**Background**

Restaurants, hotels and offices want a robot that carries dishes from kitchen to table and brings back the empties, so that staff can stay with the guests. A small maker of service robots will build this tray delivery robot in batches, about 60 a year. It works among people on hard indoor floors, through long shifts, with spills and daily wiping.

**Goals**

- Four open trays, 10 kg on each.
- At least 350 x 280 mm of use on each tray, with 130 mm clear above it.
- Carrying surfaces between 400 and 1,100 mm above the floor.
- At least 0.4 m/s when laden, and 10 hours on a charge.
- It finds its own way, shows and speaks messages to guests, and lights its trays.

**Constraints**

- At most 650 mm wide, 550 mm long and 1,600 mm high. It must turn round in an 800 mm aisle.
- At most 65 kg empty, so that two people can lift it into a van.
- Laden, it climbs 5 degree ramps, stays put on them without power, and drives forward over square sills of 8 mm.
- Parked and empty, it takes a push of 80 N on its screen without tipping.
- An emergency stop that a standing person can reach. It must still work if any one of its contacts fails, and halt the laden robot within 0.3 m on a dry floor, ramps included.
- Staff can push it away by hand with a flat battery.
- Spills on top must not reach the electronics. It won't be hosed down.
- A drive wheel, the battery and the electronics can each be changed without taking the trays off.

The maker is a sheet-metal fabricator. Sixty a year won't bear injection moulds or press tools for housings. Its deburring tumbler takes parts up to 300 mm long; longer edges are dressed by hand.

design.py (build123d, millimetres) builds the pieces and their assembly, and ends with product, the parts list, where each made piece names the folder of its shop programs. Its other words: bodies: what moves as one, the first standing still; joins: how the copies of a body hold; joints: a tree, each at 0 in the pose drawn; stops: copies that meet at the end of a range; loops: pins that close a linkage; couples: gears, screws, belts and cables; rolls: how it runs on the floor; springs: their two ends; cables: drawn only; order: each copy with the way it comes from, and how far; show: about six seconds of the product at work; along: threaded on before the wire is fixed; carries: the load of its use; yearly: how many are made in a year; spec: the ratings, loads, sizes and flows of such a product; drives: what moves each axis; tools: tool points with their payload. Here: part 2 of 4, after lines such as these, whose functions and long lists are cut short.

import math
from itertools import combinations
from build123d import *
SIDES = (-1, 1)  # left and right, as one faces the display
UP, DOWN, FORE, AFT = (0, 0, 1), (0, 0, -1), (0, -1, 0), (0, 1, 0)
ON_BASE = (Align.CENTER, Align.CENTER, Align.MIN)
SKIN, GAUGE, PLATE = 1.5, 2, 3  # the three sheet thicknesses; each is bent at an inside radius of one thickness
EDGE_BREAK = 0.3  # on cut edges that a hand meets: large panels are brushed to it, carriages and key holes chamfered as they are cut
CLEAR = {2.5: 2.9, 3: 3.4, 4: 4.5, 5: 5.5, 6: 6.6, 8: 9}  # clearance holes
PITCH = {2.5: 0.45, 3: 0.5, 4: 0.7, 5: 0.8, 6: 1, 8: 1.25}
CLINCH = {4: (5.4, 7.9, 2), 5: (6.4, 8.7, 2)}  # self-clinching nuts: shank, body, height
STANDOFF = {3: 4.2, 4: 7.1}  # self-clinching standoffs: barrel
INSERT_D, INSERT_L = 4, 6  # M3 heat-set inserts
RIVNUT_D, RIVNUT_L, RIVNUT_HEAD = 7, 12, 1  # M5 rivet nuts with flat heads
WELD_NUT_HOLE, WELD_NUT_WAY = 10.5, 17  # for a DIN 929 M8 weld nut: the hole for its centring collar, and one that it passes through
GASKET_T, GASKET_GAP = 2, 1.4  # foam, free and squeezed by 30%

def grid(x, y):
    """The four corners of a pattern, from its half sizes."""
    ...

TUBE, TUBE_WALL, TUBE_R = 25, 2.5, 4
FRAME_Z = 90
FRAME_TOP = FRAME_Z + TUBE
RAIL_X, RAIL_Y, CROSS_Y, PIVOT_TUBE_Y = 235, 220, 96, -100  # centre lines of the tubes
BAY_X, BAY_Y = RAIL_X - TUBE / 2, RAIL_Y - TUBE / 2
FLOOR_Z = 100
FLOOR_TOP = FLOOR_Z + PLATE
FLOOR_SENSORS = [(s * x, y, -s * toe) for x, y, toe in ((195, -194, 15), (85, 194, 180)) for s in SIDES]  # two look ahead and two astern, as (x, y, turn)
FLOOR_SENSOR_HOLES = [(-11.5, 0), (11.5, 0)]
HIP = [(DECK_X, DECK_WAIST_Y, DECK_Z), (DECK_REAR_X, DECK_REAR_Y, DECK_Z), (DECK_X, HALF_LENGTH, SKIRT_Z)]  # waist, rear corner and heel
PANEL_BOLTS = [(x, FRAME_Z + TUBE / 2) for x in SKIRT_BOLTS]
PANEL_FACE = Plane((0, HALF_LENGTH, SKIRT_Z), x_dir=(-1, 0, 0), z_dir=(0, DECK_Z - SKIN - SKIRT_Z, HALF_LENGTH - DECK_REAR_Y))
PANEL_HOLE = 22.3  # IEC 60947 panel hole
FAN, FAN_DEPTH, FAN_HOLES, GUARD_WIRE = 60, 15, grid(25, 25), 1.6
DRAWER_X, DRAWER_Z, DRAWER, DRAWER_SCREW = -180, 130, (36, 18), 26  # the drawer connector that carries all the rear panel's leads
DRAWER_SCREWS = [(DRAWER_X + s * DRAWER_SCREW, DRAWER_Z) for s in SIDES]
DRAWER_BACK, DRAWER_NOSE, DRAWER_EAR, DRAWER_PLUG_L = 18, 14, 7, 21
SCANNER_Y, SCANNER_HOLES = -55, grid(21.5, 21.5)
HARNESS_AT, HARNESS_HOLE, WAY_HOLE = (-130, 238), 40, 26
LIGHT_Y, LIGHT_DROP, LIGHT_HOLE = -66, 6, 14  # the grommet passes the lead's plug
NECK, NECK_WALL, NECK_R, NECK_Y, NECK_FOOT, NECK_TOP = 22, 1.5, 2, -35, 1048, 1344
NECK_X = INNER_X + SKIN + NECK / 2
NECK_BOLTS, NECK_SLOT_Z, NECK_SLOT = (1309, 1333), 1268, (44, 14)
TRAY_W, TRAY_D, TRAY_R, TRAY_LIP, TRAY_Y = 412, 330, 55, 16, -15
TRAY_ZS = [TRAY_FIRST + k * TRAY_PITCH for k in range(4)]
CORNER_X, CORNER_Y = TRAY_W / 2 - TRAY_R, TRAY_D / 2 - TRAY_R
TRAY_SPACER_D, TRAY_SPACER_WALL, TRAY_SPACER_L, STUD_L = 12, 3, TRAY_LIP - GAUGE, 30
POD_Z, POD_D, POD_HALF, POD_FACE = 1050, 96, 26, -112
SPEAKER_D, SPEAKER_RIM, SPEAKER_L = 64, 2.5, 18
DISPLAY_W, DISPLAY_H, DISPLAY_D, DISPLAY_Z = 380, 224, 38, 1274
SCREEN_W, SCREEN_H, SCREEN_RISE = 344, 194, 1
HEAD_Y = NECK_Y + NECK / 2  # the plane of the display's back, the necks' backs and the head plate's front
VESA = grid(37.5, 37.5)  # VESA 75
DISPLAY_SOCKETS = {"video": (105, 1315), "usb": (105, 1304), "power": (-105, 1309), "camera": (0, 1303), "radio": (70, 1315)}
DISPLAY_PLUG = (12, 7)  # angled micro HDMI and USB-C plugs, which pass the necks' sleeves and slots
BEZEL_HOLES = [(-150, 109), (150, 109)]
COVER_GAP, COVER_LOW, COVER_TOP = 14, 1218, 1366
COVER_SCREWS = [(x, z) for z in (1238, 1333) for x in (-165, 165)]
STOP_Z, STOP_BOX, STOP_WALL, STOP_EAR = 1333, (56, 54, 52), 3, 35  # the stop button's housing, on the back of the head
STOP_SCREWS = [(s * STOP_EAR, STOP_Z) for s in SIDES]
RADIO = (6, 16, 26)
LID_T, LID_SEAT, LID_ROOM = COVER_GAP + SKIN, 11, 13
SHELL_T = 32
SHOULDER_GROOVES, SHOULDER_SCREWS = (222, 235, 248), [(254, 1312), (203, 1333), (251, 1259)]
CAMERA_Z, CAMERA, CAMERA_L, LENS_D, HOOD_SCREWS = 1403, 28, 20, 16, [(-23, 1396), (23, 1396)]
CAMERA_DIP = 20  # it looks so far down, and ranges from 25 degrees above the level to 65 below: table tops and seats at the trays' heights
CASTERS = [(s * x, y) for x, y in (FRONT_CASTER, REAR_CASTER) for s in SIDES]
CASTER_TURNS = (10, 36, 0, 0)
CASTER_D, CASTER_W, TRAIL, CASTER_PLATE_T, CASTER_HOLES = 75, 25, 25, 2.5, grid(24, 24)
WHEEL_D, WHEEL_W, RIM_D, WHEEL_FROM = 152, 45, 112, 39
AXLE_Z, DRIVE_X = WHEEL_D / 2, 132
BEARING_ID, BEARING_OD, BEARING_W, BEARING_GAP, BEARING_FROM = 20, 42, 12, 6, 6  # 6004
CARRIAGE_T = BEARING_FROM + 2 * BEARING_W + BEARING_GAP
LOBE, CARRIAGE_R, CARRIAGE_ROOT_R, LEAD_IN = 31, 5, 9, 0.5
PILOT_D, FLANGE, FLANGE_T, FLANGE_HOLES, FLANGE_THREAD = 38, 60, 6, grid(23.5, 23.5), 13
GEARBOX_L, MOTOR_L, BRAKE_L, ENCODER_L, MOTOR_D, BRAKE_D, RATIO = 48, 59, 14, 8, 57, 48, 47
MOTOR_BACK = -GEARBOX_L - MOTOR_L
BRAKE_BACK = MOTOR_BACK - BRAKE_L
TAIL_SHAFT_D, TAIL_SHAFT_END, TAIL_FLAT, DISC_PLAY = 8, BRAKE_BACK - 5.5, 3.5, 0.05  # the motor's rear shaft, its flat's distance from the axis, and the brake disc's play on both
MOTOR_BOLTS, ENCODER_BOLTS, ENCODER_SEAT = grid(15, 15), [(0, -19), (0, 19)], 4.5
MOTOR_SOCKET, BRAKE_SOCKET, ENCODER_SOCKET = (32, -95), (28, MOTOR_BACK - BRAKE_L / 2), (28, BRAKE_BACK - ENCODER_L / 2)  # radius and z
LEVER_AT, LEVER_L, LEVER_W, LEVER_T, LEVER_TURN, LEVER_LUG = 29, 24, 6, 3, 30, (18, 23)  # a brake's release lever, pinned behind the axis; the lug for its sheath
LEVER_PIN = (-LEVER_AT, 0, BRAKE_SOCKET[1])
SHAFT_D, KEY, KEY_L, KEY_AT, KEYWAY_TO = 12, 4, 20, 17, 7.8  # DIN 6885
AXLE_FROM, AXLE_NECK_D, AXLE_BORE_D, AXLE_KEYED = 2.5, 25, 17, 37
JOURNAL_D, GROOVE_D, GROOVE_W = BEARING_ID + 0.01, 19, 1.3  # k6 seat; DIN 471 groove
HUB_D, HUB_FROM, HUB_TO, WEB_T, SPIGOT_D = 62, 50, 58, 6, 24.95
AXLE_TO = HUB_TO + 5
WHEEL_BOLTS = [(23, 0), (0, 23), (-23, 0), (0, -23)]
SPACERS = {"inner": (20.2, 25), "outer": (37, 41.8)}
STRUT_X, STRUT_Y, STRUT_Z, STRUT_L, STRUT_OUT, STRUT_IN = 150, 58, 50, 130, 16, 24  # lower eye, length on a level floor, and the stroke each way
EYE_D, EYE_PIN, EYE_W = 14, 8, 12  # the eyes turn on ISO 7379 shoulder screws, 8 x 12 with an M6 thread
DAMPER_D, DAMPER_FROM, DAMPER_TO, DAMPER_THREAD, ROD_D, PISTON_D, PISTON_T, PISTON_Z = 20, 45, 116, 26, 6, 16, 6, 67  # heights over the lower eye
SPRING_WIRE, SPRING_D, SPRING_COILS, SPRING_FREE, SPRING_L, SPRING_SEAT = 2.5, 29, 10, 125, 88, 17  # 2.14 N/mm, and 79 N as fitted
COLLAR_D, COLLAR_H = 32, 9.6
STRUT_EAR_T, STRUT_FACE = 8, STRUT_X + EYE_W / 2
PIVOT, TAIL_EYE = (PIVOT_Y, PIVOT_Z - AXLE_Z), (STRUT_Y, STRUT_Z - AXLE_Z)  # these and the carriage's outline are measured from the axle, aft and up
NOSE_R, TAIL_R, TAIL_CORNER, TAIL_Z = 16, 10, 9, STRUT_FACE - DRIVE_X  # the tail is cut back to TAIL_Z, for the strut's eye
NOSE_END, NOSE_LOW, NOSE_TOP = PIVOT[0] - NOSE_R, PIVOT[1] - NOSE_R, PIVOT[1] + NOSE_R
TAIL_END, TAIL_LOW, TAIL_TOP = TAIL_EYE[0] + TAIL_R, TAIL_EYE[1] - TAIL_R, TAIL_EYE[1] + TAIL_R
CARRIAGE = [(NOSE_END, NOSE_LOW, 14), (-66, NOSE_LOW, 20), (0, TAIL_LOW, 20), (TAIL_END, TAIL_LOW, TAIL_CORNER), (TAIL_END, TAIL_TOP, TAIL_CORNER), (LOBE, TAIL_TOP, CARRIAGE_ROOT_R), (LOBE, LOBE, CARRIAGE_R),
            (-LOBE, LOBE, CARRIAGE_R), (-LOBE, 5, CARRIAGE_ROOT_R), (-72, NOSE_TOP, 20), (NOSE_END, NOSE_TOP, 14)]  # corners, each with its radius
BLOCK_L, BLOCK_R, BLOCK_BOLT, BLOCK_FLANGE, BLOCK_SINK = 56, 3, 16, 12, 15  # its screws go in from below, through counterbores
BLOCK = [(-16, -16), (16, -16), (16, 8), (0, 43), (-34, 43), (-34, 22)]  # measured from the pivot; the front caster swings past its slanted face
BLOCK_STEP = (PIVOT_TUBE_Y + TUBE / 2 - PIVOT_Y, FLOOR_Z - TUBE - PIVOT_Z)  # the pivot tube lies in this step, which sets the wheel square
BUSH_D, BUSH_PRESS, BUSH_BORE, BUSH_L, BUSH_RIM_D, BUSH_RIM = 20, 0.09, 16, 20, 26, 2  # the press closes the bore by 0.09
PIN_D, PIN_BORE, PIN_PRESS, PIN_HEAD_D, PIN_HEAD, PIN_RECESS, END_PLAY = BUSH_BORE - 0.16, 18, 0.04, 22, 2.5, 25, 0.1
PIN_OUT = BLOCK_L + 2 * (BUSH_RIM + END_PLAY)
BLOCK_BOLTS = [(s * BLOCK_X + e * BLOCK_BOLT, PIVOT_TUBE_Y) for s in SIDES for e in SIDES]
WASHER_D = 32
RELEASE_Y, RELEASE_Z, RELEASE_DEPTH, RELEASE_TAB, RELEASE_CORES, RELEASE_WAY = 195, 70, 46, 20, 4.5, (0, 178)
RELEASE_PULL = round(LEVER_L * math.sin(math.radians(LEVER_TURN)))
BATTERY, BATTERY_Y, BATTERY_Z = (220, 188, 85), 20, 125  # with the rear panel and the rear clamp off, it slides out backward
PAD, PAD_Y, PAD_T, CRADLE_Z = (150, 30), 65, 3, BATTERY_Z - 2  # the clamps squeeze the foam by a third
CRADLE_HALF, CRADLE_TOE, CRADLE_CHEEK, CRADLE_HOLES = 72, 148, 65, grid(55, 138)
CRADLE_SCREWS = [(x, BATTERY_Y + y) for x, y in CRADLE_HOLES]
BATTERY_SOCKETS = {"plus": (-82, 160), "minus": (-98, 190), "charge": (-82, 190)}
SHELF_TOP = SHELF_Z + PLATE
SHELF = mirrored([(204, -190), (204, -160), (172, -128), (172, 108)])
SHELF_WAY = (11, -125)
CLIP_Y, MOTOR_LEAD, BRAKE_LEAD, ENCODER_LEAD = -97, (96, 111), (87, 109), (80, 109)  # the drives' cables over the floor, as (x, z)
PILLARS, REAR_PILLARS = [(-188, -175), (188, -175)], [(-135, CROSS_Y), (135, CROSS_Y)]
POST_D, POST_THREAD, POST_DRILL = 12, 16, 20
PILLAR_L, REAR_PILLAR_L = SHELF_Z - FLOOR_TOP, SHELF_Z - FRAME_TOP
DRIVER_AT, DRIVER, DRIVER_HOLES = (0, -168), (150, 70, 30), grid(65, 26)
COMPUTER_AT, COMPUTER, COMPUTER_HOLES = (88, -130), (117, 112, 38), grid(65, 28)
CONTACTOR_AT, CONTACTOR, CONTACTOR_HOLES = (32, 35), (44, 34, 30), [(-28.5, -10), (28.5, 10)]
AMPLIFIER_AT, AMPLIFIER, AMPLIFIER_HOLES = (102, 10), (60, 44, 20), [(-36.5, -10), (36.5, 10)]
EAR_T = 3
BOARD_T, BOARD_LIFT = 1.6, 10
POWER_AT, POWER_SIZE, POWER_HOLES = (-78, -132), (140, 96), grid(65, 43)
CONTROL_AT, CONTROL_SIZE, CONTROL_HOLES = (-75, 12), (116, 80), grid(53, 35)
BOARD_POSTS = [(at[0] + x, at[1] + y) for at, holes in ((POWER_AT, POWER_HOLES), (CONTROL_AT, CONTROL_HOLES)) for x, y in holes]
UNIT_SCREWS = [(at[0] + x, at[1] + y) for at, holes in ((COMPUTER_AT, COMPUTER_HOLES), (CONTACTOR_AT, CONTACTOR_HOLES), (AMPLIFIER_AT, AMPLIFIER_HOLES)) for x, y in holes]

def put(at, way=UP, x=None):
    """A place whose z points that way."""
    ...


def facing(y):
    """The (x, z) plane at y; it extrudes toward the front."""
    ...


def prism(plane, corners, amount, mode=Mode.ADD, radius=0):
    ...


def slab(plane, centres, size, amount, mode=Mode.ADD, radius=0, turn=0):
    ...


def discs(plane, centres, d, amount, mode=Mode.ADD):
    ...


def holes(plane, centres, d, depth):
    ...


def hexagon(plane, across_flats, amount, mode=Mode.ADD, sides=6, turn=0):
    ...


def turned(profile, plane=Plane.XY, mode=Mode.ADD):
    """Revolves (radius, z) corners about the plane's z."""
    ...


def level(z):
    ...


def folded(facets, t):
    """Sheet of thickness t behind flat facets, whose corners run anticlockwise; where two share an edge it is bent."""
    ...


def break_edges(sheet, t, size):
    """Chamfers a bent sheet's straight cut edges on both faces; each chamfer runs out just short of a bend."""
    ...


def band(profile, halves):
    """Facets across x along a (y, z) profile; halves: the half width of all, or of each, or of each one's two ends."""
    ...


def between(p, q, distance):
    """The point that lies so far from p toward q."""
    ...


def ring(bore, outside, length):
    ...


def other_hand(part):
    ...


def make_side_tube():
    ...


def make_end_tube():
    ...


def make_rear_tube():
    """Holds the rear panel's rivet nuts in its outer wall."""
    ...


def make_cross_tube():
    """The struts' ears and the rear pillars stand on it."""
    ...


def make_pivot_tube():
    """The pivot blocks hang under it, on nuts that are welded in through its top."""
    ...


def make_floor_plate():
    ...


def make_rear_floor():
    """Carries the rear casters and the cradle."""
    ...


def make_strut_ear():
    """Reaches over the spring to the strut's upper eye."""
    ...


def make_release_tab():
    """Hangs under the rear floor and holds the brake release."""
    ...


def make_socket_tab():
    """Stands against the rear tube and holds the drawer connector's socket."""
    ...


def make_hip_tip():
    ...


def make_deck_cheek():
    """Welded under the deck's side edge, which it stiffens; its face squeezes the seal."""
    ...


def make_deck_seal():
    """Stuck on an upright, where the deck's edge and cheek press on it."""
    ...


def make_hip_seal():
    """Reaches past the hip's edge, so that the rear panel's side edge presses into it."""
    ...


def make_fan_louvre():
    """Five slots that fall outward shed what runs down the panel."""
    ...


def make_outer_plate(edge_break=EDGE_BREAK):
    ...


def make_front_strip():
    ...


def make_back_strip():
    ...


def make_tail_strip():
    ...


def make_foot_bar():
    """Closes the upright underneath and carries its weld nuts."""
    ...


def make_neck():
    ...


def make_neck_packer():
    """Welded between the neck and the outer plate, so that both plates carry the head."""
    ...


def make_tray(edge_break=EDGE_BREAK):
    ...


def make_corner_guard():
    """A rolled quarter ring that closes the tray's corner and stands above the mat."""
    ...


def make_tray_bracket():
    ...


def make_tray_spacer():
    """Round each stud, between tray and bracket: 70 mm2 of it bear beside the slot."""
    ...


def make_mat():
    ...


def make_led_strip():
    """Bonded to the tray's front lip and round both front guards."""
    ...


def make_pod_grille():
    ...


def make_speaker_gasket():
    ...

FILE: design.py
def make_head_cover(edge_break=EDGE_BREAK):
    """A shallow pan over the cables behind the display."""
    x, back, rim = DISPLAY_W / 2, HEAD_Y + LID_T, HEAD_Y + 0.5
    ends = [((x - 4, COVER_LOW), (4 - x, COVER_LOW)), ((x, 1283), (x, COVER_LOW + 4)), ((-x, COVER_LOW + 4), (-x, 1283)), ((35, COVER_TOP), (x - 4, COVER_TOP)), ((4 - x, COVER_TOP), (-35, COVER_TOP))]
    face = [(x, back, COVER_LOW), (-x, back, COVER_LOW), (-x, back, COVER_TOP), (x, back, COVER_TOP)]
    with BuildPart() as cover:
        add(folded([face] + [[(a, rim, b), (c, rim, d), (c, back, d), (a, back, b)] for (a, b), (c, d) in ends], SKIN))
        if edge_break:
            break_edges(cover, SKIN, edge_break)
        slab(facing(back), [(12 * k, 1278) for k in range(-8, 9)], (40, 3), SKIN, Mode.SUBTRACT, 1.5, 90)
        if edge_break:
            chamfer(cover.faces().sort_by(Axis.Y)[-1].inner_wires().edges(), edge_break)  # the vents' mouths
        holes(facing(back), COVER_SCREWS + STOP_SCREWS, CLEAR[4], SKIN)
        holes(facing(back), [(0, STOP_Z)], WAY_HOLE, SKIN)
    return cover.part


def make_stop_housing():
    """Holds the stop button at hand height, and the Wi-Fi adapter outside all metal."""
    w, h, d = STOP_BOX
    with BuildPart() as housing:
        slab(Plane.XY, [(0, 0)], (w, h), d, radius=8)
        chamfer(housing.faces().sort_by(Axis.Z)[-1].edges(), 1.5)
        slab(Plane.XY, [(0, 0)], (2 * STOP_EAR + 16, 16), STOP_WALL, radius=8)
        slab(Plane.XY, [(0, 0)], (w - 2 * STOP_WALL, h - 2 * STOP_WALL), d - STOP_WALL, Mode.SUBTRACT, 8 - STOP_WALL)
        holes(Plane.XY, [(0, 0)], PANEL_HOLE, d)
        holes(Plane.XY, [(x, 0) for x, z in STOP_SCREWS], CLEAR[4], STOP_WALL)
    return housing.part


# ---------------------------------------------------------------- drive units

def make_right_carriage():
    seat, pilot, pin, floor = BEARING_OD / 2, PILOT_D / 2, PIN_BORE / 2, CARRIAGE_T - PIN_HEAD
    with BuildPart() as carriage:
        with BuildSketch() as outline:
            Polygon(*[corner[:2] for corner in CARRIAGE], align=None)
            for x, y, radius in CARRIAGE:
                fillet(outline.vertices().sort_by_distance((x, y))[0], radius)
        extrude(amount=CARRIAGE_T)
        prism(Plane.XY, [(LOBE, NOSE_LOW), (TAIL_END, NOSE_LOW), (TAIL_END, LOBE), (LOBE, LOBE)], TAIL_Z, Mode.SUBTRACT)
        turned([(0, 0), (pilot + LEAD_IN, 0), (pilot, LEAD_IN), (pilot, BEARING_FROM), (seat, BEARING_FROM), (seat, CARRIAGE_T - LEAD_IN), (seat + LEAD_IN, CARRIAGE_T), (0, CARRIAGE_T)], mode=Mode.SUBTRACT)
        turned([(0, 0), (pin, 0), (pin, floor - LEAD_IN), (pin + LEAD_IN, floor), (PIN_RECESS / 2, floor), (PIN_RECESS / 2, CARRIAGE_T), (0, CARRIAGE_T)], Plane((*PIVOT, 0)), Mode.SUBTRACT)
        holes(Plane.XY, FLANGE_HOLES, 5 - PITCH[5], CARRIAGE_T)
        holes(Plane.XY, FLANGE_HOLES, 5, FLANGE_THREAD)
        holes(level(CARRIAGE_T), FLANGE_HOLES, 5, -FLANGE_THREAD)
        holes(Plane.XY, [TAIL_EYE], 6, CARRIAGE_T)
    return carriage.part


def make_left_carriage():
    return other_hand(make_right_carriage())


def make_pivot_block():
    """Its two screws and the strut's lower one are reached from below; with them out, the whole drive unit drops free."""
    r, c, (u, v) = BUSH_D / 2, LEAD_IN, BLOCK_STEP
    seat, bolts = Plane((u - TUBE / 2, v, BLOCK_L / 2), x_dir=(1, 0, 0), z_dir=FORE), [(0, e * BLOCK_BOLT) for e in SIDES]
    with BuildPart() as block:
        prism(Plane.XY, BLOCK, BLOCK_L, radius=BLOCK_R)
        prism(Plane.XY, [(u - TUBE, v), (u, v), (u, v + TUBE), (u - TUBE, v + TUBE)], BLOCK_L, Mode.SUBTRACT)
        turned([(0, 0), (r + c, 0), (r, c), (r, BLOCK_L - c), (r + c, BLOCK_L), (0, BLOCK_L)], mode=Mode.SUBTRACT)
        holes(seat, bolts, CLEAR[8], BLOCK_FLANGE)
        holes(seat.offset(BLOCK_FLANGE), bolts, BLOCK_SINK, BLOCK_L)
    return block.part


def make_pivot_pin():
    """Pressed into the carriage up to its head; it turns in the block's two bushes."""
    r, seat, head, c, floor = PIN_D / 2, (PIN_BORE + PIN_PRESS) / 2, PIN_HEAD_D / 2, LEAD_IN, CARRIAGE_T - PIN_HEAD
    with BuildPart() as pin:
        turned([(x, z - PIN_OUT) for x, z in tapped_end(r)] + [(r, c), (seat - c, c), (seat, 3 * c), (seat, floor), (head, floor), (head, CARRIAGE_T), (0, CARRIAGE_T)])
    return pin.part


def make_axle():
    c, r, neck, hub, spigot = LEAD_IN, JOURNAL_D / 2, AXLE_NECK_D / 2, HUB_D / 2, SPIGOT_D / 2
    groove = [(r, BEARING_FROM - GROOVE_W), (GROOVE_D / 2, BEARING_FROM - GROOVE_W), (GROOVE_D / 2, BEARING_FROM), (r, BEARING_FROM)]
    outside = [(r - c, AXLE_FROM), (r, AXLE_FROM + c), *groove, (r, CARRIAGE_T), (neck, CARRIAGE_T), (neck, HUB_FROM), (hub - c, HUB_FROM), (hub, HUB_FROM + c),
               (hub, HUB_TO - c), (hub - c, HUB_TO), (spigot, HUB_TO), (spigot, AXLE_TO - c), (spigot - c, AXLE_TO)]
    inside = [(AXLE_BORE_D / 2, AXLE_TO), (AXLE_BORE_D / 2, AXLE_KEYED), (SHAFT_D / 2, AXLE_KEYED), (SHAFT_D / 2, AXLE_FROM + c), (SHAFT_D / 2 + c, AXLE_FROM)]
    with BuildPart() as axle:
        turned(outside + inside)
        slab(level(AXLE_FROM), [(KEYWAY_TO / 2, 0)], (KEYWAY_TO, KEY), AXLE_KEYED - AXLE_FROM, Mode.SUBTRACT)
        holes(level(HUB_FROM), WHEEL_BOLTS, 6, HUB_TO - HUB_FROM)
    return axle.part


def make_inner_spacer():
    return ring(*SPACERS["inner"], BEARING_GAP)


def make_outer_spacer():
    return ring(*SPACERS["outer"], BEARING_GAP)


def make_retainer():
    with BuildPart() as retainer:
        slab(Plane.XY, [(0, 0)], (2 * LOBE, 2 * LOBE), PLATE, radius=CARRIAGE_R)
        holes(Plane.XY, [(0, 0)], SPACERS["outer"][0], PLATE)
        holes(Plane.XY, FLANGE_HOLES, CLEAR[5], PLATE)
    return retainer.part


def tapped_end(r):
    """The profile of a bar's chamfered end, tapped M6."""
    return [(0, POST_DRILL + 1.5), (2.5, POST_DRILL), (2.5, POST_THREAD), (3, POST_THREAD), (3, 0), (r - LEAD_IN, 0), (r, LEAD_IN)]


def make_end_washer():
    return ring(CLEAR[6], WASHER_D, PLATE)


def make_strut_spring():
    return ring(SPRING_D - 2 * SPRING_WIRE, SPRING_D, SPRING_L)


def make_bush():
    r, bore, c = (BUSH_D + BUSH_PRESS) / 2, BUSH_BORE / 2, LEAD_IN
    with BuildPart() as bush:
        turned([(bore, BUSH_RIM), (BUSH_RIM_D / 2, BUSH_RIM), (BUSH_RIM_D / 2, 0), (r, 0), (r, c - BUSH_L), (r - c, -BUSH_L), (bore + c, -BUSH_L), (bore, c - BUSH_L)])
    return bush.part


# ---------------------------------------------------------------- battery cradle and shelf

def make_cradle():
    x, y, z, foot = BATTERY[0] / 2 + 1, BATTERY[1] / 2, CRADLE_Z, FLOOR_TOP + GAUGE
    facets = band([(-CRADLE_TOE, foot), (-y, foot), (-y, z), (y, z), (y, foot), (CRADLE_TOE, foot)], [CRADLE_HALF, CRADLE_HALF, x, CRADLE_HALF, CRADLE_HALF])
    cheeks = [[(s * x, -s * CRADLE_CHEEK, z), (s * x, -s * CRADLE_CHEEK, z + 22), (s * x, s * CRADLE_CHEEK, z + 22), (s * x, s * CRADLE_CHEEK, z)] for s in SIDES]
    with BuildPart() as cradle:
        add(folded(facets + cheeks, GAUGE))
        holes(level(FLOOR_TOP), CRADLE_HOLES, CLEAR[5], GAUGE)
    return cradle.part


def make_battery_clamp():
    y, foot, top = -BATTERY[1] / 2 - GAUGE, FLOOR_TOP + 2 * GAUGE, BATTERY_Z + BATTERY[2] + GAUGE
    with BuildPart() as clamp:
        add(folded(band([(-CRADLE_TOE, foot), (y, foot), (y, top), (y + 20, top)], CRADLE_HALF - 5), GAUGE))
        slab(level(foot), CRADLE_HOLES[:2], (8, CLEAR[5]), -GAUGE, Mode.SUBTRACT, CLEAR[5] / 2, 90)
        slab(facing(y), [(0, (foot + top) / 2)], (90, 70), -GAUGE, Mode.SUBTRACT, 10)
    return clamp.part


def make_battery_pad():
    with BuildPart() as pad:
        slab(Plane.XY, [(0, 0)], PAD, PAD_T, radius=5)
    return pad.part


def make_shelf():
    with BuildPart() as shelf:
        prism(Plane.XY, SHELF, PLATE, radius=10)
        holes(Plane.XY, PILLARS + REAR_PILLARS, CLEAR[6], PLATE)
        holes(Plane.XY, BOARD_POSTS, STANDOFF[3], PLATE)
        holes(Plane.XY, UNIT_SCREWS, CLINCH[4][0], PLATE)
        holes(Plane.XY, [SHELF_WAY], WAY_HOLE, PLATE)
    return shelf.part


def tapped_bar(length):
    end = tapped_end(POST_D / 2)
    with BuildPart() as post:
        turned(end + [(x, length - z) for x, z in reversed(end)])
    return post.part


def make_shelf_pillar():
    return tapped_bar(PILLAR_L)


def make_rear_pillar():
    return tapped_bar(REAR_PILLAR_L)


def bare_board(size, fixings):
    with BuildPart() as board:
        slab(Plane.XY, [(0, 0)], size, BOARD_T)
        holes(Plane.XY, fixings, 3.2, BOARD_T)
    return board.part


def make_power_board():
    return bare_board(POWER_SIZE, POWER_HOLES)


def make_control_board():
    return bare_board(CONTROL_SIZE, CONTROL_HOLES)


# ---------------------------------------------------------------- bought: standard parts

def cap_screw(d, length):
    """ISO 4762."""
    head, key = {2.5: (4.5, 2), 3: (5.5, 2.5), 4: (7, 3), 5: (8.5, 4), 6: (10, 5), 8: (13, 6)}[d]
    with BuildPart() as screw:
        turned([(0, -length), (0.38 * d, -length), (d / 2, 0.12 * d - length), (d / 2, 0), (head / 2, 0), (head / 2, 0.9 * d), (head / 2 - 0.1 * d, d), (0, d)])
        hexagon(level(d), key, -0.55 * d, Mode.SUBTRACT)
    return screw.part


def button_screw(d, length):
    """ISO 7380."""
    head, high, key = {3: (5.7, 1.65, 2), 4: (7.6, 2.2, 2.5), 5: (9.5, 2.75, 3), 6: (10.5, 3.3, 4)}[d]
    with BuildPart() as screw:
        with BuildSketch(Plane.XZ):
            with BuildLine():
                Polyline((0.32 * head, high), (0, high), (0, -length), (0.38 * d, -length), (d / 2, 0.12 * d - length), (d / 2, 0), (head / 2, 0), (head / 2, 0.15 * high))
                RadiusArc((head / 2, 0.15 * high), (0.32 * head, high), -0.55 * head)
            make_face()
        revolve(axis=Axis.Z)
        hexagon(level(high), key, -0.6 * high, Mode.SUBTRACT)
    return screw.part


def make_shoulder_screw():
    """ISO 7379."""
    with BuildPart() as screw:
        turned([(0, 5.5), (6, 5.5), (6.5, 5), (6.5, 0), (EYE_PIN / 2 - 0.01, 0), (EYE_PIN / 2 - 0.01, -EYE_W), (3, -EYE_W), (3, -EYE_W - 10.3), (2.3, -EYE_W - 11), (0, -EYE_W - 11)])
        hexagon(level(5.5), 4, -3.3, Mode.SUBTRACT)
    return screw.part


def nut(d, across_flats, high, collar=0):
    with BuildPart() as part:
        hexagon(Plane.XY, across_flats, high)
        if collar:
            discs(level(high), [(0, 0)], across_flats - 0.6, collar)
        holes(Plane.XY, [(0, 0)], d, high + collar)
    return part.part


def make_weld_nut():
    with BuildPart() as part:
        add(nut(8, 14, 6.5))
        with Locations(level(-0.9)):
            add(ring(8, WELD_NUT_HOLE - 0.1, 0.9))
    return part.part


def make_flange_nut():
    with BuildPart() as part:
        add(nut(5, 8, 5, 2.1))
        add(ring(5, 11.8, 1))
    return part.part


def make_rivet_nut():
    with BuildPart() as part:
        turned([(2.5, RIVNUT_HEAD), (5, RIVNUT_HEAD), (5, 0), (RIVNUT_D / 2, 0), (RIVNUT_D / 2, -RIVNUT_L), (2.5, -RIVNUT_L)])
    return part.part


def make_stud():
    with BuildPart() as stud:
        turned([(0, 0), (2.5, 0), (2.5, STUD_L - 0.6), (1.9, STUD_L), (0, STUD_L)])
    return stud.part


def clinch_nut(d):
    shank, body, high = CLINCH[d]
    with BuildPart() as part:
        turned([(d / 2, -0.9), (shank / 2, -0.9), (shank / 2, 0), (body / 2, 0), (body / 2, high), (d / 2, high)])
    return part.part


def make_insert():
    with BuildPart() as insert:
        turned([(1.5, 0), (INSERT_D / 2, 0), (INSERT_D / 2, -INSERT_L), (1.5, -INSERT_L)])
    return insert.part


def grommet(hole, bore, lip, t=SKIN):
    r, rim = hole / 2, hole / 2 + lip
    with BuildPart() as part:
        turned([(bore / 2, -lip), (rim, -lip), (rim, 0), (r, 0), (r, t), (rim, t), (rim, t + lip), (bore / 2, t + lip)])
    return part.part


def make_neck_sleeve():
    """Pushed up into the neck as far as its flange, through the top hand hole."""
    bore = NECK - 2 * NECK_WALL
    with BuildPart() as sleeve:
        slab(level(NECK_FOOT), [(0, 0)], (NECK, NECK), -2, radius=NECK_R)
        slab(level(NECK_FOOT), [(0, 0)], (bore + 0.5, bore + 0.5), 12, radius=2)
        slab(level(NECK_FOOT - 2), [(0, 0)], (bore - 3, bore - 3), 14, Mode.SUBTRACT, 1)
    return sleeve.part


def make_slot_grommet():
    lip, (length, width) = 1.2, NECK_SLOT
    with BuildPart() as part:
        for y, grow, depth, mode in ((lip, lip, lip, Mode.ADD), (0, 0, NECK_WALL, Mode.ADD), (-NECK_WALL, lip, lip, Mode.ADD), (lip, -lip, 2 * lip + NECK_WALL, Mode.SUBTRACT)):
            slab(facing(y), [(0, 0)], (length + 2 * grow, width + 2 * grow), depth, mode, (width + 2 * grow) / 2, 90)
    return part.part


def make_cable_clip():
    with BuildPart() as clip:
        slab(level(FLOOR_TOP), [(88.5, 0)], (28, 16), 1.5, radius=2)
        prism(facing(4), [(76.5, FLOOR_TOP), (100.5, FLOOR_TOP), (100.5, 116), (76.5, 112.5)], 8)
        holes(facing(4), [MOTOR_LEAD], 5, 8)
        holes(facing(4), [BRAKE_LEAD, ENCODER_LEAD], 3, 8)
    return clip.part


def make_circlip():
    with BuildPart() as clip:
        add(ring(GROOVE_D, 25, 1.2))
        slab(Plane.XY, [(-11, 0)], (8, 2.5), 1.2, Mode.SUBTRACT)
    return clip.part


def key_seat(width, mode):
    slab(Plane.YZ.offset(SHAFT_D / 2 - 2.5), [(0, KEY_AT)], (KEY_L, width), KEY, mode, width / 2, 90)


def make_key():
    with BuildPart() as key:
        key_seat(KEY, Mode.ADD)
    return key.part


# ---------------------------------------------------------------- bought: running gear

def make_caster_plate():
    with BuildPart() as plate:
        slab(Plane.XY, [(0, 0)], (62, 62), -CASTER_PLATE_T, radius=6)
        turned([(0, -2), (24, -2), (24, -7), (5, -7), (5, -16.1), (9, -16.1), (9, -19), (0, -19)])  # upper race and kingpin
        holes(Plane.XY, CASTER_HOLES, CLEAR[6], -CASTER_PLATE_T)
    return plate.part


def make_caster_fork():
    hub, gap = CASTER_D / 2 - FLOOR_Z, CASTER_W / 2 + 1.5
    with BuildPart() as fork:
        turned([(5.05, -7), (22, -7), (25, -10), (25, -16), (5.05, -16)])
        for s in SIDES:
            prism(Plane.YZ.offset(s * gap), [(-17, -14), (17, -14), (TRAIL + 11, hub + 8), (TRAIL + 8, hub - 10), (TRAIL - 9, hub - 10)], s * 2.5, radius=4)
            hexagon(Plane((s * (gap + 2.5), TRAIL, hub), z_dir=(s, 0, 0)), 13, 5)
        discs(Plane.YZ.offset(-gap), [(TRAIL, hub)], 8, 2 * gap)
    return fork.part


def make_caster_hub():
    half = [(4.05, CASTER_W / 2 + 1.3), (9, CASTER_W / 2 + 1.3), (10, 6), (23, 6), (25, CASTER_W / 2), (31, CASTER_W / 2), (31, 3), (33, 3)]
    with BuildPart() as hub:
        turned(half + [(r, -z) for r, z in reversed(half)])
    return hub.part


def make_caster_tread():
    with BuildPart() as tread:
        discs(level(-CASTER_W / 2), [(0, 0)], CASTER_D, CASTER_W)
        fillet(tread.edges().filter_by(GeomType.CIRCLE), 5.5)
        holes(level(-CASTER_W / 2), [(0, 0)], 62, CASTER_W)
        holes(level(-3), [(0, 0)], 66, 6)
    return tread.part


def damper_eye(z):
    side = Plane.YZ.offset(0.1 - EYE_W / 2)
    discs(side, [(0, z)], EYE_D, EYE_W - 0.2)
    holes(side, [(0, z)], EYE_PIN + 0.04, EYE_W)

def make_damper_case():
    """Its head holds the valve; the piston meets a buffer at each end of the bore"""
    r, rod, bore, low, top = DAMPER_D / 2, ROD_D / 2 + 0.03, PISTON_D / 2 + 0.03, PISTON_Z - STRUT_OUT, PISTON_Z + PISTON_T + STRUT_IN
    with BuildPart() as case:
        turned([(rod, DAMPER_FROM), (r - 1, DAMPER_FROM), (r, DAMPER_FROM + 1), (r, DAMPER_TO - 1), (r - 1, DAMPER_TO), (5, DAMPER_TO), (5, STRUT_L - 4.5), (0, STRUT_L - 4.5),
                (0, top), (bore, top), (bore, low), (rod, low)])
        damper_eye(STRUT_L)
    return case.part


def make_damper_rod():
    """Lower eye, spring seat, rod and piston."""
    rod, seat, spigot, piston = ROD_D / 2, COLLAR_D / 2, SPRING_D / 2 - SPRING_WIRE - 0.5, PISTON_D / 2
    with BuildPart() as part:
        turned([(0, 4.5), (5, 4.5), (5, SPRING_SEAT - 3), (seat, SPRING_SEAT - 3), (seat, SPRING_SEAT), (spigot, SPRING_SEAT), (spigot, SPRING_SEAT + 3), (rod, SPRING_SEAT + 3),
                (rod, PISTON_Z), (piston, PISTON_Z), (piston, PISTON_Z + PISTON_T), (0, PISTON_Z + PISTON_T)])
        damper_eye(0)
    return part.part


def make_spring_collar():
    """Sets the tyre's load."""
    with BuildPart() as collar:
        turned([(DAMPER_D / 2, 0), (COLLAR_D / 2, 0), (COLLAR_D / 2, 6), (13, COLLAR_H), (DAMPER_D / 2, COLLAR_H)])
        with PolarLocations(COLLAR_D / 2, 4, 45):
            Box(4, 4, 2 * COLLAR_H, mode=Mode.SUBTRACT)
    return collar.part


def make_wheel_rim():
    r, near, far = RIM_D / 2, WHEEL_FROM + 1, WHEEL_FROM + WHEEL_W - 1
    with BuildPart() as rim:
        turned([(12.5, HUB_TO), (r - 7, HUB_TO), (r - 4, near), (r, near), (r, far), (r - 4, far), (r - 7, HUB_TO + WEB_T), (12.5, HUB_TO + WEB_T)])
        holes(level(HUB_TO), WHEEL_BOLTS, CLEAR[6], WEB_T)
        with Locations(level(HUB_TO + WEB_T)), PolarLocations(40, 8, 22.5):
            Hole(6, WEB_T)
    return rim.part


def make_tyre():
    with BuildPart() as tyre:
        discs(level(WHEEL_FROM), [(0, 0)], WHEEL_D, WHEEL_W)
        fillet(tyre.edges().filter_by(GeomType.CIRCLE), 9)
        holes(level(WHEEL_FROM), [(0, 0)], RIM_D, WHEEL_W)
        for s in SIDES:
            z = WHEEL_FROM + WHEEL_W / 2 + s * 7
            turned([(AXLE_Z - 2.5, z - 1), (AXLE_Z + 1, z - 2), (AXLE_Z + 1, z + 2), (AXLE_Z - 2.5, z + 1)], mode=Mode.SUBTRACT)
    return tyre.part


def make_gearbox_case():
    back = level(-GEARBOX_L)
    with BuildPart() as case:
        slab(Plane.XY, [(0, 0)], (FLANGE, FLANGE), -FLANGE_T, radius=5)
        discs(Plane.XY, [(0, 0)], 52, -GEARBOX_L)
        discs(Plane.XY, [(0, 0)], PILOT_D - 0.04, 2)
        turned([(0, 2), (6.05, 2), (6.05, -8), (22, -8), (22, -37), (7.05, -37), (7.05, 2 - GEARBOX_L), (12.5, 2 - GEARBOX_L), (12.5, -GEARBOX_L), (0, -GEARBOX_L)], mode=Mode.SUBTRACT)
        holes(Plane.XY, FLANGE_HOLES, CLEAR[5], -FLANGE_T)
        holes(back, MOTOR_BOLTS, 4, 9)
    return case.part


def make_gearbox_output():
    """Planet carrier and output shaft."""
    r = SHAFT_D / 2 - 0.015
    with BuildPart() as output:
        turned([(0, -20), (7.1, -20), (7.1, -36.9), (21, -36.9), (21, -8.1), (r, -8.1), (r, 29.5), (r - LEAD_IN, 30), (0, 30)])
        key_seat(KEY - 0.02, Mode.SUBTRACT)  # P9
    return output.part


def make_sun_pinion():
    with BuildPart() as sun:
        turned([(0, -20.5), (7, -20.5), (7, 3 - GEARBOX_L), (4, 3 - GEARBOX_L), (4, -28), (0, -28)])
    return sun.part


def make_motor_stator():
    front, back, r = -GEARBOX_L, MOTOR_BACK, MOTOR_D / 2
    with BuildPart() as stator:
        turned([(4.05, back), (r - 1, back), (r, back + 1), (r, front), (12.48, front), (12.48, front + 1.8), (4.05, front + 1.8), (4.05, front - 7), (14.5, front - 7), (14.5, back + 8), (4.05, back + 8)])
        slab(Plane.YZ.offset(r - 3), [(0, MOTOR_SOCKET[1])], (14, 14), MOTOR_SOCKET[0] + 3 - r, radius=2)  # phases and Hall sensors
        holes(level(back), MOTOR_BOLTS, CLEAR[4], MOTOR_L)
        holes(level(back), MOTOR_BOLTS, 7.5, 5)
        holes(level(back), ENCODER_BOLTS, 3, 8)
    return stator.part


def make_motor_rotor():
    """The flat on its rear shaft drives the brake's disc."""
    back, front, r, end = MOTOR_BACK + 8.1, -GEARBOX_L - 7.1, TAIL_SHAFT_D / 2, TAIL_SHAFT_END
    with BuildPart() as rotor:
        turned([(0, end), (r - LEAD_IN, end), (r, end + LEAD_IN), (r, back), (14, back), (14, front), (4, front), (4, -29.5), (3.5, -29), (0, -29)])
        slab(level(end), [(TAIL_FLAT + r, 0)], (2 * r, 2 * r), MOTOR_BACK - end, Mode.SUBTRACT)
    return rotor.part


def make_brake():
    front, (near, far), half = level(MOTOR_BACK), LEVER_LUG, LEVER_W / 2
    plane = Plane(LEVER_PIN, x_dir=(-1, 0, 0), z_dir=AFT)
    sweep = [Vector(x, y).rotate(Axis.Z, turn) for x, y, turn in ((-4, -half, LEVER_TURN), (0, -half - 0.1, 0), (4, -half, 0), (20, -half, 0), (20, half, LEVER_TURN), (4, half, LEVER_TURN), (-4, half + 1, 0))]
    with BuildPart() as brake:
        turned([(7, 0), (BRAKE_D / 2, 0), (BRAKE_D / 2, -BRAKE_L), (7, -BRAKE_L), (7, -5.2), (15.5, -5.2), (15.5, -2), (7, -2)], front)
        slab(Plane.YZ.offset(BRAKE_D / 2 - 3), [(0, BRAKE_SOCKET[1])], (10, 7), BRAKE_SOCKET[0] + 3 - BRAKE_D / 2, radius=1)
        holes(front, ENCODER_BOLTS, CLEAR[3], -BRAKE_L)
        prism(plane.offset(-4.5), [(-7, -6), (8, -6), (8, near), (LEVER_L + 5, near), (LEVER_L + 5, far), (2, far), (2, 6), (-7, 6)], 9)
        prism(plane.offset(-LEVER_T / 2 - 0.1), sweep, LEVER_T + 0.2, Mode.SUBTRACT)
        discs(plane.offset(-4.5), [(0, 0)], 3, 9)
        holes(level(LEVER_PIN[2] + near), [(LEVER_PIN[0] - LEVER_L, 0)], 2, far - near)
        holes(level(LEVER_PIN[2] + far), [(LEVER_PIN[0] - LEVER_L, 0)], 5.2, -3)  # the sheath's seat
    return brake.part


def make_brake_lever():
    """Its cam, which lifts the armature, lies inside the brake"""
    plane = Plane(LEVER_PIN, x_dir=(-1, 0, 0), z_dir=AFT).offset(-LEVER_T / 2)
    with BuildPart() as lever:
        slab(plane, [(LEVER_L / 2, 0)], (LEVER_L + LEVER_W, LEVER_W), LEVER_T, radius=LEVER_W / 2)
        holes(plane, [(0, 0), (LEVER_L, 0)], 3.06, LEVER_T)
    return lever.part


def make_brake_disc():
    """Its D-shaped bore slides on the motor's rear shaft by hand, so that the disc floats between the brake's two faces."""
    front = level(MOTOR_BACK)
    with BuildPart() as disc:
        turned([(0, -0.5), (6.5, -0.5), (6.5, -2.1), (15, -2.1), (15, -5.1), (6.5, -5.1), (6.5, -7), (0, -7)], front)
        with BuildSketch(front):
            Circle((TAIL_SHAFT_D + DISC_PLAY) / 2)
            split(bisect_by=Plane.YZ.offset(TAIL_FLAT + DISC_PLAY / 2), keep=Keep.BOTTOM)
        extrude(amount=-BRAKE_L, mode=Mode.SUBTRACT)
    return disc.part


def make_encoder():
    front = level(BRAKE_BACK)
    with BuildPart() as encoder:
        discs(front, [(0, 0)], BRAKE_D, -ENCODER_L)
        turned([(0, 0), (6, 0), (6, -1), (11, -1), (11, -6.5), (0, -6.5)], front, Mode.SUBTRACT)
        slab(Plane.YZ.offset(BRAKE_D / 2 - 3), [(0, ENCODER_SOCKET[1])], (14, 6), ENCODER_SOCKET[0] + 3 - BRAKE_D / 2, radius=1)
        holes(front, ENCODER_BOLTS, CLEAR[3], -ENCODER_L)
        holes(front.offset(-ENCODER_SEAT), ENCODER_BOLTS, 6, -ENCODER_L)
    return encoder.part


def make_encoder_disc():
    with BuildPart() as disc:
        turned([(4, -1.5), (10.5, -1.5), (10.5, -2.5), (6, -2.5), (6, -5.5), (4, -5.5)], level(BRAKE_BACK))
    return disc.part


# ---------------------------------------------------------------- bought: electrics

def unit_case(size, fixings, radius=3):
    """A case on z = 0 with ears for M4 screws."""
    slab(Plane.XY, [(0, 0)], size[:2], size[2], radius=radius)
    slab(Plane.XY, fixings, (16, 10), EAR_T, radius=1)
    holes(Plane.XY, fixings, CLEAR[4], EAR_T)


def make_battery():
    with BuildPart() as battery:
        Box(*BATTERY, align=ON_BASE)
        fillet(battery.edges(), 4)
        slab(facing(BATTERY[1] / 2), [(x, z - BATTERY_Z) for x, z in BATTERY_SOCKETS.values()], (12, 16), -6, radius=2)
    return battery.part


def make_motor_driver():
    with BuildPart() as driver:
        slab(Plane.XY, [(0, 0)], DRIVER[:2], DRIVER[2], radius=3)
        holes(Plane.XY, DRIVER_HOLES, 4, 8)
        slab(level(DRIVER[2]), [(8 * k, -12) for k in range(-8, 9)], (4, 44), -6, Mode.SUBTRACT)
        slab(level(DRIVER[2]), [(x, 23) for x in (-60, -42, -20, 0, 20, 42, 60)], (14, 10), 6, radius=1)
    return driver.part


def make_computer():
    w, d, h = COMPUTER
    with BuildPart() as computer:
        unit_case(COMPUTER, COMPUTER_HOLES, 6)
        slab(level(h), [(7 * k, 0) for k in range(-7, 8)], (4, d), -7, Mode.SUBTRACT)
        slab(Plane.YZ.offset(w / 2), [(-4, 20), (5, 20)], (8, 14), 8)
        slab(facing(d / 2), [(x, 20) for x in (-44, -26, -8, 14)], (13, 8), -8)
    return computer.part


def make_contactor():
    with BuildPart() as contactor:
        unit_case(CONTACTOR, CONTACTOR_HOLES)
        slab(facing(-CONTACTOR[1] / 2), [(-10, 20), (10, 20)], (10, 10), 6, radius=1)
        slab(Plane.YZ.offset(-CONTACTOR[0] / 2), [(0, 24), (11, 24)], (9, 7), -4)  # coil and auxiliary contact
    return contactor.part


def make_amplifier():
    with BuildPart() as amplifier:
        unit_case(AMPLIFIER, AMPLIFIER_HOLES)
        slab(level(AMPLIFIER[2]), [(x, 10) for x in (-21, -7, 7, 21)], (9, 7), 4)
    return amplifier.part


def make_scanner():
    with BuildPart() as scanner:
        slab(level(GASKET_GAP), [(0, 0)], (53, 53), 20 - GASKET_GAP, radius=9)
        discs(Plane.XY, SCANNER_HOLES, 6, GASKET_GAP)
        turned([(0, 20), (23.5, 20), (23.5, 23), (25, 23), (25, 44), (22, 47), (0, 47)])
        slab(level(GASKET_GAP), [(0, 0)], (12, 7), -4 - GASKET_GAP)
        holes(Plane.XY, SCANNER_HOLES, 2.5, 7)
    return scanner.part


def make_floor_sensor():
    """It hangs under z = 0, and its window looks ahead and 25 degrees down."""
    top, foot = (-9, -11), (-4, -22)
    window = Plane((0, *between(top, foot, 6)), x_dir=(1, 0, 0), z_dir=(0, foot[1] - top[1], top[0] - foot[0]))
    with BuildPart() as sensor:
        prism(Plane.YZ.offset(-15), [(9, 0), (-9, 0), top, foot, (9, -22)], 30)
        slab(window, [(0, 0)], (14, 7), -0.6, Mode.SUBTRACT, 2)
        discs(Plane.XY, [(0, 0)], 9, 7)
        holes(Plane.XY, FLOOR_SENSOR_HOLES, 3, -9)
    return sensor.part


def make_radio():
    with BuildPart() as radio:
        slab(Plane.XY, [(0, 0)], RADIO[:2], RADIO[2], radius=1)
    return radio.part


def make_display():
    """Its back lies on z = 0; y is up."""
    front = level(DISPLAY_D)
    with BuildPart() as display:
        slab(Plane.XY, [(0, 0)], (DISPLAY_W, DISPLAY_H), DISPLAY_D, radius=3)
        chamfer(display.faces().sort_by(Axis.Z)[-1].edges(), 1)
        slab(front, [(0, 0)], (DISPLAY_W - 14, DISPLAY_H - 12), -1, Mode.SUBTRACT)
        slab(front, [(0, SCREEN_RISE)], (SCREEN_W + 2, SCREEN_H + 2), -3, Mode.SUBTRACT)
        discs(front.offset(-1), [(178, -96)], 8, 1.5)
        holes(front, BEZEL_HOLES, 3, -3)
        holes(Plane.XY, VESA, 4, 9)
        slab(Plane.XY, [(x, z - DISPLAY_Z) for x, z in DISPLAY_SOCKETS.values()], DISPLAY_PLUG, -12.5)
    return display.part


def make_screen():
    with BuildPart() as screen:
        slab(level(DISPLAY_D - 3), [(0, SCREEN_RISE)], (SCREEN_W, SCREEN_H), 2)
    return screen.part


def make_camera():
    window = level(SHELL_T - 1).rotated((CAMERA_DIP, 0, 0))
    with BuildPart() as camera:
        slab(Plane.XY, [(0, 0)], (CAMERA, CAMERA), CAMERA_L, radius=1)
        discs(level(CAMERA_L), [(0, 0)], LENS_D, SHELL_T + 3 - CAMERA_L)
        holes(window, [(0, 0)], 2 * LENS_D, 10)
        holes(window, [(0, 0)], LENS_D - 4, -0.5)
        slab(Plane.XY, [(0, 0)], (10, 10), -12)
    return camera.part


def make_speaker():
    r = SPEAKER_D / 2
    with BuildPart() as speaker:
        turned([(0, -6), (8, -8), (r - 5, 0), (r, 0), (r, -SPEAKER_RIM), (r - 4, -SPEAKER_RIM), (16, -12), (16, -SPEAKER_L), (0, -SPEAKER_L)])
    return speaker.part


def make_fan():
    with BuildPart() as fan:
        slab(Plane.XY, [(0, 0)], (FAN, FAN), -FAN_DEPTH, radius=4)
        holes(Plane.XY, [(0, 0)], FAN - 3, -FAN_DEPTH)
        discs(level(-2), [(0, 0)], 26, 2 - FAN_DEPTH)
        for turn in (45, 135):
            slab(level(-FAN_DEPTH), [(0, 0)], (FAN, 4), 2, turn=turn)
        with Locations(level(-7)), PolarLocations(19, 7):
            Box(16, 12, 1, rotation=(35, 0, 0))
        holes(Plane.XY, FAN_HOLES, 4.3, -FAN_DEPTH)
    return fan.part


def make_fan_guard():
    with BuildPart() as guard:
        for d in (14, 28, 42, 56):
            add(ring(d - GUARD_WIRE, d + GUARD_WIRE, GUARD_WIRE))
        for turn in (45, 135):
            slab(Plane.XY, [(0, 0)], (math.dist(FAN_HOLES[0], FAN_HOLES[3]), GUARD_WIRE), GUARD_WIRE, turn=turn)
        discs(Plane.XY, FAN_HOLES, 8, GUARD_WIRE)
        holes(Plane.XY, FAN_HOLES, CLEAR[4], GUARD_WIRE)
    return guard.part


def panel_part(head, depth):
    """A head on the panel's face, and an M22 x 1 barrel with its terminals behind."""
    turned([(0, -depth), (9.5, -depth), (9.5, -14), (11, -14), (11, 0), *head])


def make_stop_button():
    with BuildPart() as button:
        panel_part([(15, 0), (15, 5), (9, 6), (9, 14), (20, 15), (20, 20), (15, 24), (0, 26)], 42)
    return button.part


def make_key_switch():
    with BuildPart() as switch:
        panel_part([(14, 0), (14, 3), (11, 5), (0, 5)], 36)
        slab(level(5), [(0, 0)], (2, 9), -4, Mode.SUBTRACT)
    return switch.part


def make_brake_release():
    back = 4 - RELEASE_DEPTH
    with BuildPart() as barrel:
        panel_part([(14, 0), (14, 3), (12, 4), (0, 4)], RELEASE_DEPTH)
        holes(level(back), [(0, 0)], 15.1, 4 + RELEASE_PULL)
        holes(level(back), [(0, 0)], 8.1, RELEASE_DEPTH)
        holes(level(back), [(s * RELEASE_CORES, 0) for s in SIDES], 2, -4)
    return barrel.part


def make_release_knob():
    back = 4 - RELEASE_DEPTH
    with BuildPart() as knob:
        turned([(0, back), (7.5, back), (7.5, back + 4), (4, back + 4), (4, 15), (8, 18), (15, 19), (16, 20), (16, 24), (14, 26), (0, 26)])
    return knob.part


def make_drawer_socket():
    """Its flange lies on z = 0, where it floats on two bushes; the nose's lead-in finds the plug."""
    with BuildPart() as socket:
        slab(level(-DRAWER_BACK), [(0, 0)], DRAWER, DRAWER_BACK, radius=2)
        slab(Plane.XY, [(0, 0)], (2 * DRAWER_SCREW + 12, DRAWER[1] + 6), GAUGE, radius=3)
        slab(Plane.XY, [(0, 0)], (DRAWER[0] - 2, DRAWER[1] - 4), DRAWER_NOSE, radius=3)
        chamfer(socket.faces().sort_by(Axis.Z)[-1].edges(), 1.5)
        holes(Plane.XY, [(s * DRAWER_SCREW, 0) for s in SIDES], CLEAR[4], GAUGE)
        holes(level(DRAWER_NOSE), [(x, 0) for x in (-10.5, -3.5, 3.5, 10.5)], 3.6, -10)  # the power contacts lie deep in these holes
    return socket.part


def make_drawer_plug():
    """Its back lies on z = 0; the pins in its shroud are left out"""
    ears = [(s * DRAWER_SCREW, 0) for s in SIDES]
    with BuildPart() as plug:
        slab(Plane.XY, [(0, 0)], (DRAWER[0] + 4, DRAWER[1] + 2), DRAWER_PLUG_L, radius=2)
        slab(Plane.XY, ears, (14, 10), DRAWER_EAR, radius=2)
        slab(level(DRAWER_PLUG_L), [(0, 0)], (DRAWER[0] - 1.6, DRAWER[1] - 3.6), -10, Mode.SUBTRACT, 3)
        holes(Plane.XY, ears, 4, DRAWER_EAR)
    return plug.part


def make_fuse_holder():
    with BuildPart() as holder:
        panel_part([(13, 0), (13, 3), (9, 3), (8, 12), (0, 12)], 46)
    return holder.part


def make_charge_socket():
    with BuildPart() as socket:
        panel_part([(14, 0), (14, 2), (10, 2), (10, 7), (8, 7), (8, -6), (7, -6), (7, 5), (0, 5)], 24)
        slab(level(-6), [(0, 7.5)], (2.5, 3), 13)
        holes(level(5), grid(2.8, 2.8), 2.6, -12)  # the contacts lie deep in these holes
    return socket.part


def make_charge_cap():
    with BuildPart() as cap:
        turned([(9.8, 2), (12, 2), (12, 9), (11, 10), (0, 10), (0, 7), (9.8, 7)])
    return cap.part


def make_sonar():
    with BuildPart() as sonar:
        panel_part([(13, 0), (12, 2), (8, 2), (8, 1), (0, 1)], 20)
    return sonar.part


# ---------------------------------------------------------------- places

def drive(s, z=0, at=(0, 0)):
    """A place on that side's drive axis."""
    return put((s * DRIVE_X, 0, AXLE_Z), (s, 0, 0), (0, s, 0)) * Pos(*at, z)


def motor(s):
    """The same, with the sockets toward the front."""
    return put((s * DRIVE_X, 0, AXLE_Z), (s, 0, 0), FORE)


def caster(k):
    return Pos(*CASTERS[k], FLOOR_Z) * Rot(0, 0, CASTER_TURNS[k])


def caster_wheel(k):
    return caster(k) * put((0, TRAIL, CASTER_D / 2 - FLOOR_Z), (1, 0, 0))


def floor_sensor(k, z=FLOOR_Z):
    x, y, turn = FLOOR_SENSORS[k]
    return Pos(x, y, z) * Rot(0, 0, turn)


def strut(s, z=0):
    return Pos(s * STRUT_X, STRUT_Y, STRUT_Z + z)


def on_release(z=0):
    return put((0, RELEASE_Y + z, RELEASE_Z), AFT, (1, 0, 0))


def on_hip(s, k, depth, t):
    """For a flat piece of thickness t, so far under that side's hip; its x runs from the hip's k-th corner to the next."""
    a, b, c = (Vector(s * x, y, z) for x, y, z in HIP[k:] + HIP[:k])
    normal = (b - a).cross(c - a).normalized()
    return put(a + normal * (depth if normal.Z < 0 else -depth - t), normal, b - a)


def on_panel(at, z=0):
    return Location(PANEL_FACE) * Pos(*at, z)


def on_pod(s, z=0, at=(0, 0)):
    return put((s * NECK_X, POD_FACE, POD_Z), FORE, (1, 0, 0)) * Pos(*at, z)


def on_head(at, y, way=AFT):
    return put((at[0], HEAD_Y + y, at[1]), way, (1, 0, 0))


LID_SCREWS = [(s * x, z) for s in SIDES for x, z in SHOULDER_SCREWS] + HOOD_SCREWS
CASTER_BOLTS = [(x + u, y + v) for x, y in CASTERS for u, v in CASTER_HOLES]
TURN, FLIP = Rot(0, 0, 180), Rot(180, 0, 0)
STOP_FACE = LID_T + STOP_BOX[2]
RADIO_X, RADIO_FROM = STOP_WALL + (RADIO[0] - STOP_BOX[0]) / 2, STOP_FACE - STOP_WALL - RADIO[2] - 1

if __name__ == "__main__":
    side_tube, outer_plate, front_strip, back_strip, tail_strip = make_side_tube(), make_outer_plate(), make_front_strip(), make_back_strip(), make_tail_strip()
    foot_bar, neck, grille, speaker = make_foot_bar(), make_neck(), make_pod_grille(), make_speaker()
    tray, guard, bracket, mat, led_strip = make_tray(), make_corner_guard(), make_tray_bracket(), make_mat(), make_led_strip()
    axle, retainer, pin, block, bush, ear = make_axle(), make_retainer(), make_pivot_pin(), make_pivot_block(), make_bush(), make_strut_ear()
    damper_case, damper_rod, spring, collar, shoulder_screw = make_damper_case(), make_damper_rod(), make_strut_spring(), make_spring_collar(), make_shoulder_screw()
    inner_spacer, outer_spacer, end_washer = make_inner_spacer(), make_outer_spacer(), make_end_washer()
    inner_ring, outer_ring, circlip, key = ring(BEARING_ID, 27, BEARING_W), ring(27.6, BEARING_OD, BEARING_W), make_circlip(), make_key()
    gear_case, gear_output, stator, rotor, encoder = make_gearbox_case(), make_gearbox_output(), make_motor_stator(), make_motor_rotor(), make_encoder()
    sun, encoder_disc, brake, brake_disc, lever = make_sun_pinion(), make_encoder_disc(), make_brake(), make_brake_disc(), make_brake_lever()
    rim, tyre, clamp, fan, sonar, insert = make_wheel_rim(), make_tyre(), make_battery_clamp(), make_fan(), make_sonar(), make_insert()
    caster_plate, caster_fork, caster_hub, caster_tread = make_caster_plate(), make_caster_fork(), make_caster_hub(), make_caster_tread()
    clinch_4, clinch_5, lock_nut, weld_nut, panel_nut = clinch_nut(4), clinch_nut(5), nut(6, 10, 5.2, 1.8), make_weld_nut(), nut(22, 26, 3)
    stud, tray_spacer, flange_nut = make_stud(), make_tray_spacer(), make_flange_nut()
    cover_standoff, board_standoff = ring(4, STANDOFF[4], COVER_GAP), ring(3, STANDOFF[3], BOARD_LIFT)
    cable_clip, neck_sleeve, slot_grommet, packer = make_cable_clip(), make_neck_sleeve(), make_slot_grommet(), make_neck_packer()
    pillar, rear_pillar, rivet_nut, pad = make_shelf_pillar(), make_rear_pillar(), make_rivet_nut(), make_battery_pad()
    fan_guard, fan_nut, fuse_holder, speaker_gasket = make_fan_guard(), nut(4, 7, 3.2, 1.8), make_fuse_holder(), make_speaker_gasket()
    hip_tip, hip_seal, cheek, deck_seal, louvre, sensor = make_hip_tip(), make_hip_seal(), make_deck_cheek(), make_deck_seal(), make_fan_louvre(), make_floor_sensor()
    harness_grommet, light_grommet = grommet(HARNESS_HOLE, 34, 1.5), grommet(LIGHT_HOLE, 10, 1.2)
    cap = {size: cap_screw(*size) for size in ((2.5, 6), (3, 6), (3, 10), (3, 16), (3, 25), (4, 60), (5, 8), (5, 10), (5, 12), (5, 16), (6, 14), (6, 16), (8, 16), (8, 25))}
    button = {size: button_screw(*size) for size in ((4, 8), (4, 10), (4, 30), (5, 8), (5, 12))}
    bearings = [drive(s, BEARING_FROM + k * (BEARING_W + BEARING_GAP)) for s in SIDES for k in (0, 1)]
    guards = [Pos(i * CORNER_X, TRAY_Y + j * CORNER_Y, z) * Rot(0, 0, 90 * k) for z in TRAY_ZS for k, (i, j) in enumerate(((1, 1), (-1, 1), (-1, -1), (1, -1)))]

    assembly = Compound(children=[
        *[Pos(s * RAIL_X, 0, FRAME_Z + TUBE / 2) * Rot(0, 0, 90 * s) * side_tube for s in SIDES],  # Side tube
        Pos(0, -RAIL_Y, FRAME_Z + TUBE / 2) * make_end_tube(),  # End tube-1
        Pos(0, RAIL_Y, FRAME_Z + TUBE / 2) * TURN * make_rear_tube(),  # Rear tube-1
        Pos(0, CROSS_Y, FRAME_Z + TUBE / 2) * make_cross_tube(),  # Cross tube-1
        Pos(0, PIVOT_TUBE_Y, FLOOR_Z - TUBE / 2) * make_pivot_tube(),  # Pivot tube-1
        *[Pos(*at, FLOOR_Z - TUBE + TUBE_WALL) * Rot(0, 0, 90) * weld_nut for at in BLOCK_BOLTS],  # Block nut
        Pos(0, 0, FLOOR_Z) * make_floor_plate(),  # Floor plate-1
        Pos(0, 0, FLOOR_Z) * make_rear_floor(),  # Rear floor-1
        *[Pos(x, 0, 0) * ear for x in (-STRUT_FACE - STRUT_EAR_T, STRUT_FACE)],  # Strut ear
        make_release_tab(),  # Release tab-1
        make_socket_tab(),  # Socket tab-1
        *[put((*at, FLOOR_Z), DOWN) * clinch_5 for at in CRADLE_SCREWS],  # Floor nut
        *[caster(k) * Rot(0, 0, -CASTER_TURNS[k]) * caster_plate for k in range(4)],  # Caster plate
        *[caster(k) * caster_fork for k in range(4)],  # Caster fork
        *[caster_wheel(k) * caster_hub for k in range(4)],  # Caster hub
        *[caster_wheel(k) * caster_tread for k in range(4)],  # Caster tread
        *[Pos(*at, FLOOR_TOP) * cap[6, 14] for at in CASTER_BOLTS],  # Caster screw
        *[put((*at, FLOOR_Z - CASTER_PLATE_T), DOWN) * lock_nut for at in CASTER_BOLTS],  # Caster nut
        *[Pos(*at, FLOOR_TOP) * pillar for at in PILLARS],  # Shelf pillar
        *[Pos(*at, FRAME_TOP) * rear_pillar for at in REAR_PILLARS],  # Rear pillar
        *[put((*at, z), DOWN) * cap[6, 16] for pillars, z in ((PILLARS, FLOOR_Z), (REAR_PILLARS, FRAME_TOP - TUBE_WALL)) for at in pillars],  # Pillar screw
        *[Pos(*at, SHELF_TOP) * cap[6, 16] for at in PILLARS + REAR_PILLARS],  # Post top screw
        *[put((x, RAIL_Y + TUBE / 2, z), AFT) * rivet_nut for x, z in PANEL_BOLTS],  # Rivet nut
        *[floor_sensor(k) * sensor for k in range(4)],  # Floor sensor
        *[floor_sensor(k, FLOOR_TOP) * Pos(*at) * cap[3, 10] for k in range(4) for at in FLOOR_SENSOR_HOLES],  # Sensor screw
        on_release() * make_brake_release(),  # Brake release-1
        on_release() * make_release_knob(),  # Release knob-1
        on_release(-PLATE - 3) * panel_nut,  # Release nut-1
        Pos(*RELEASE_WAY, FLOOR_Z) * grommet(LIGHT_HOLE, 10, 1.2, PLATE),  # Floor grommet-1
        put((DRAWER_X, BAY_Y, DRAWER_Z), AFT, (1, 0, 0)) * make_drawer_socket(),  # Drawer socket-1
        *[put((x, BAY_Y - PLATE, z), FORE) * clinch_4 for x, z in DRAWER_SCREWS],  # Socket nut
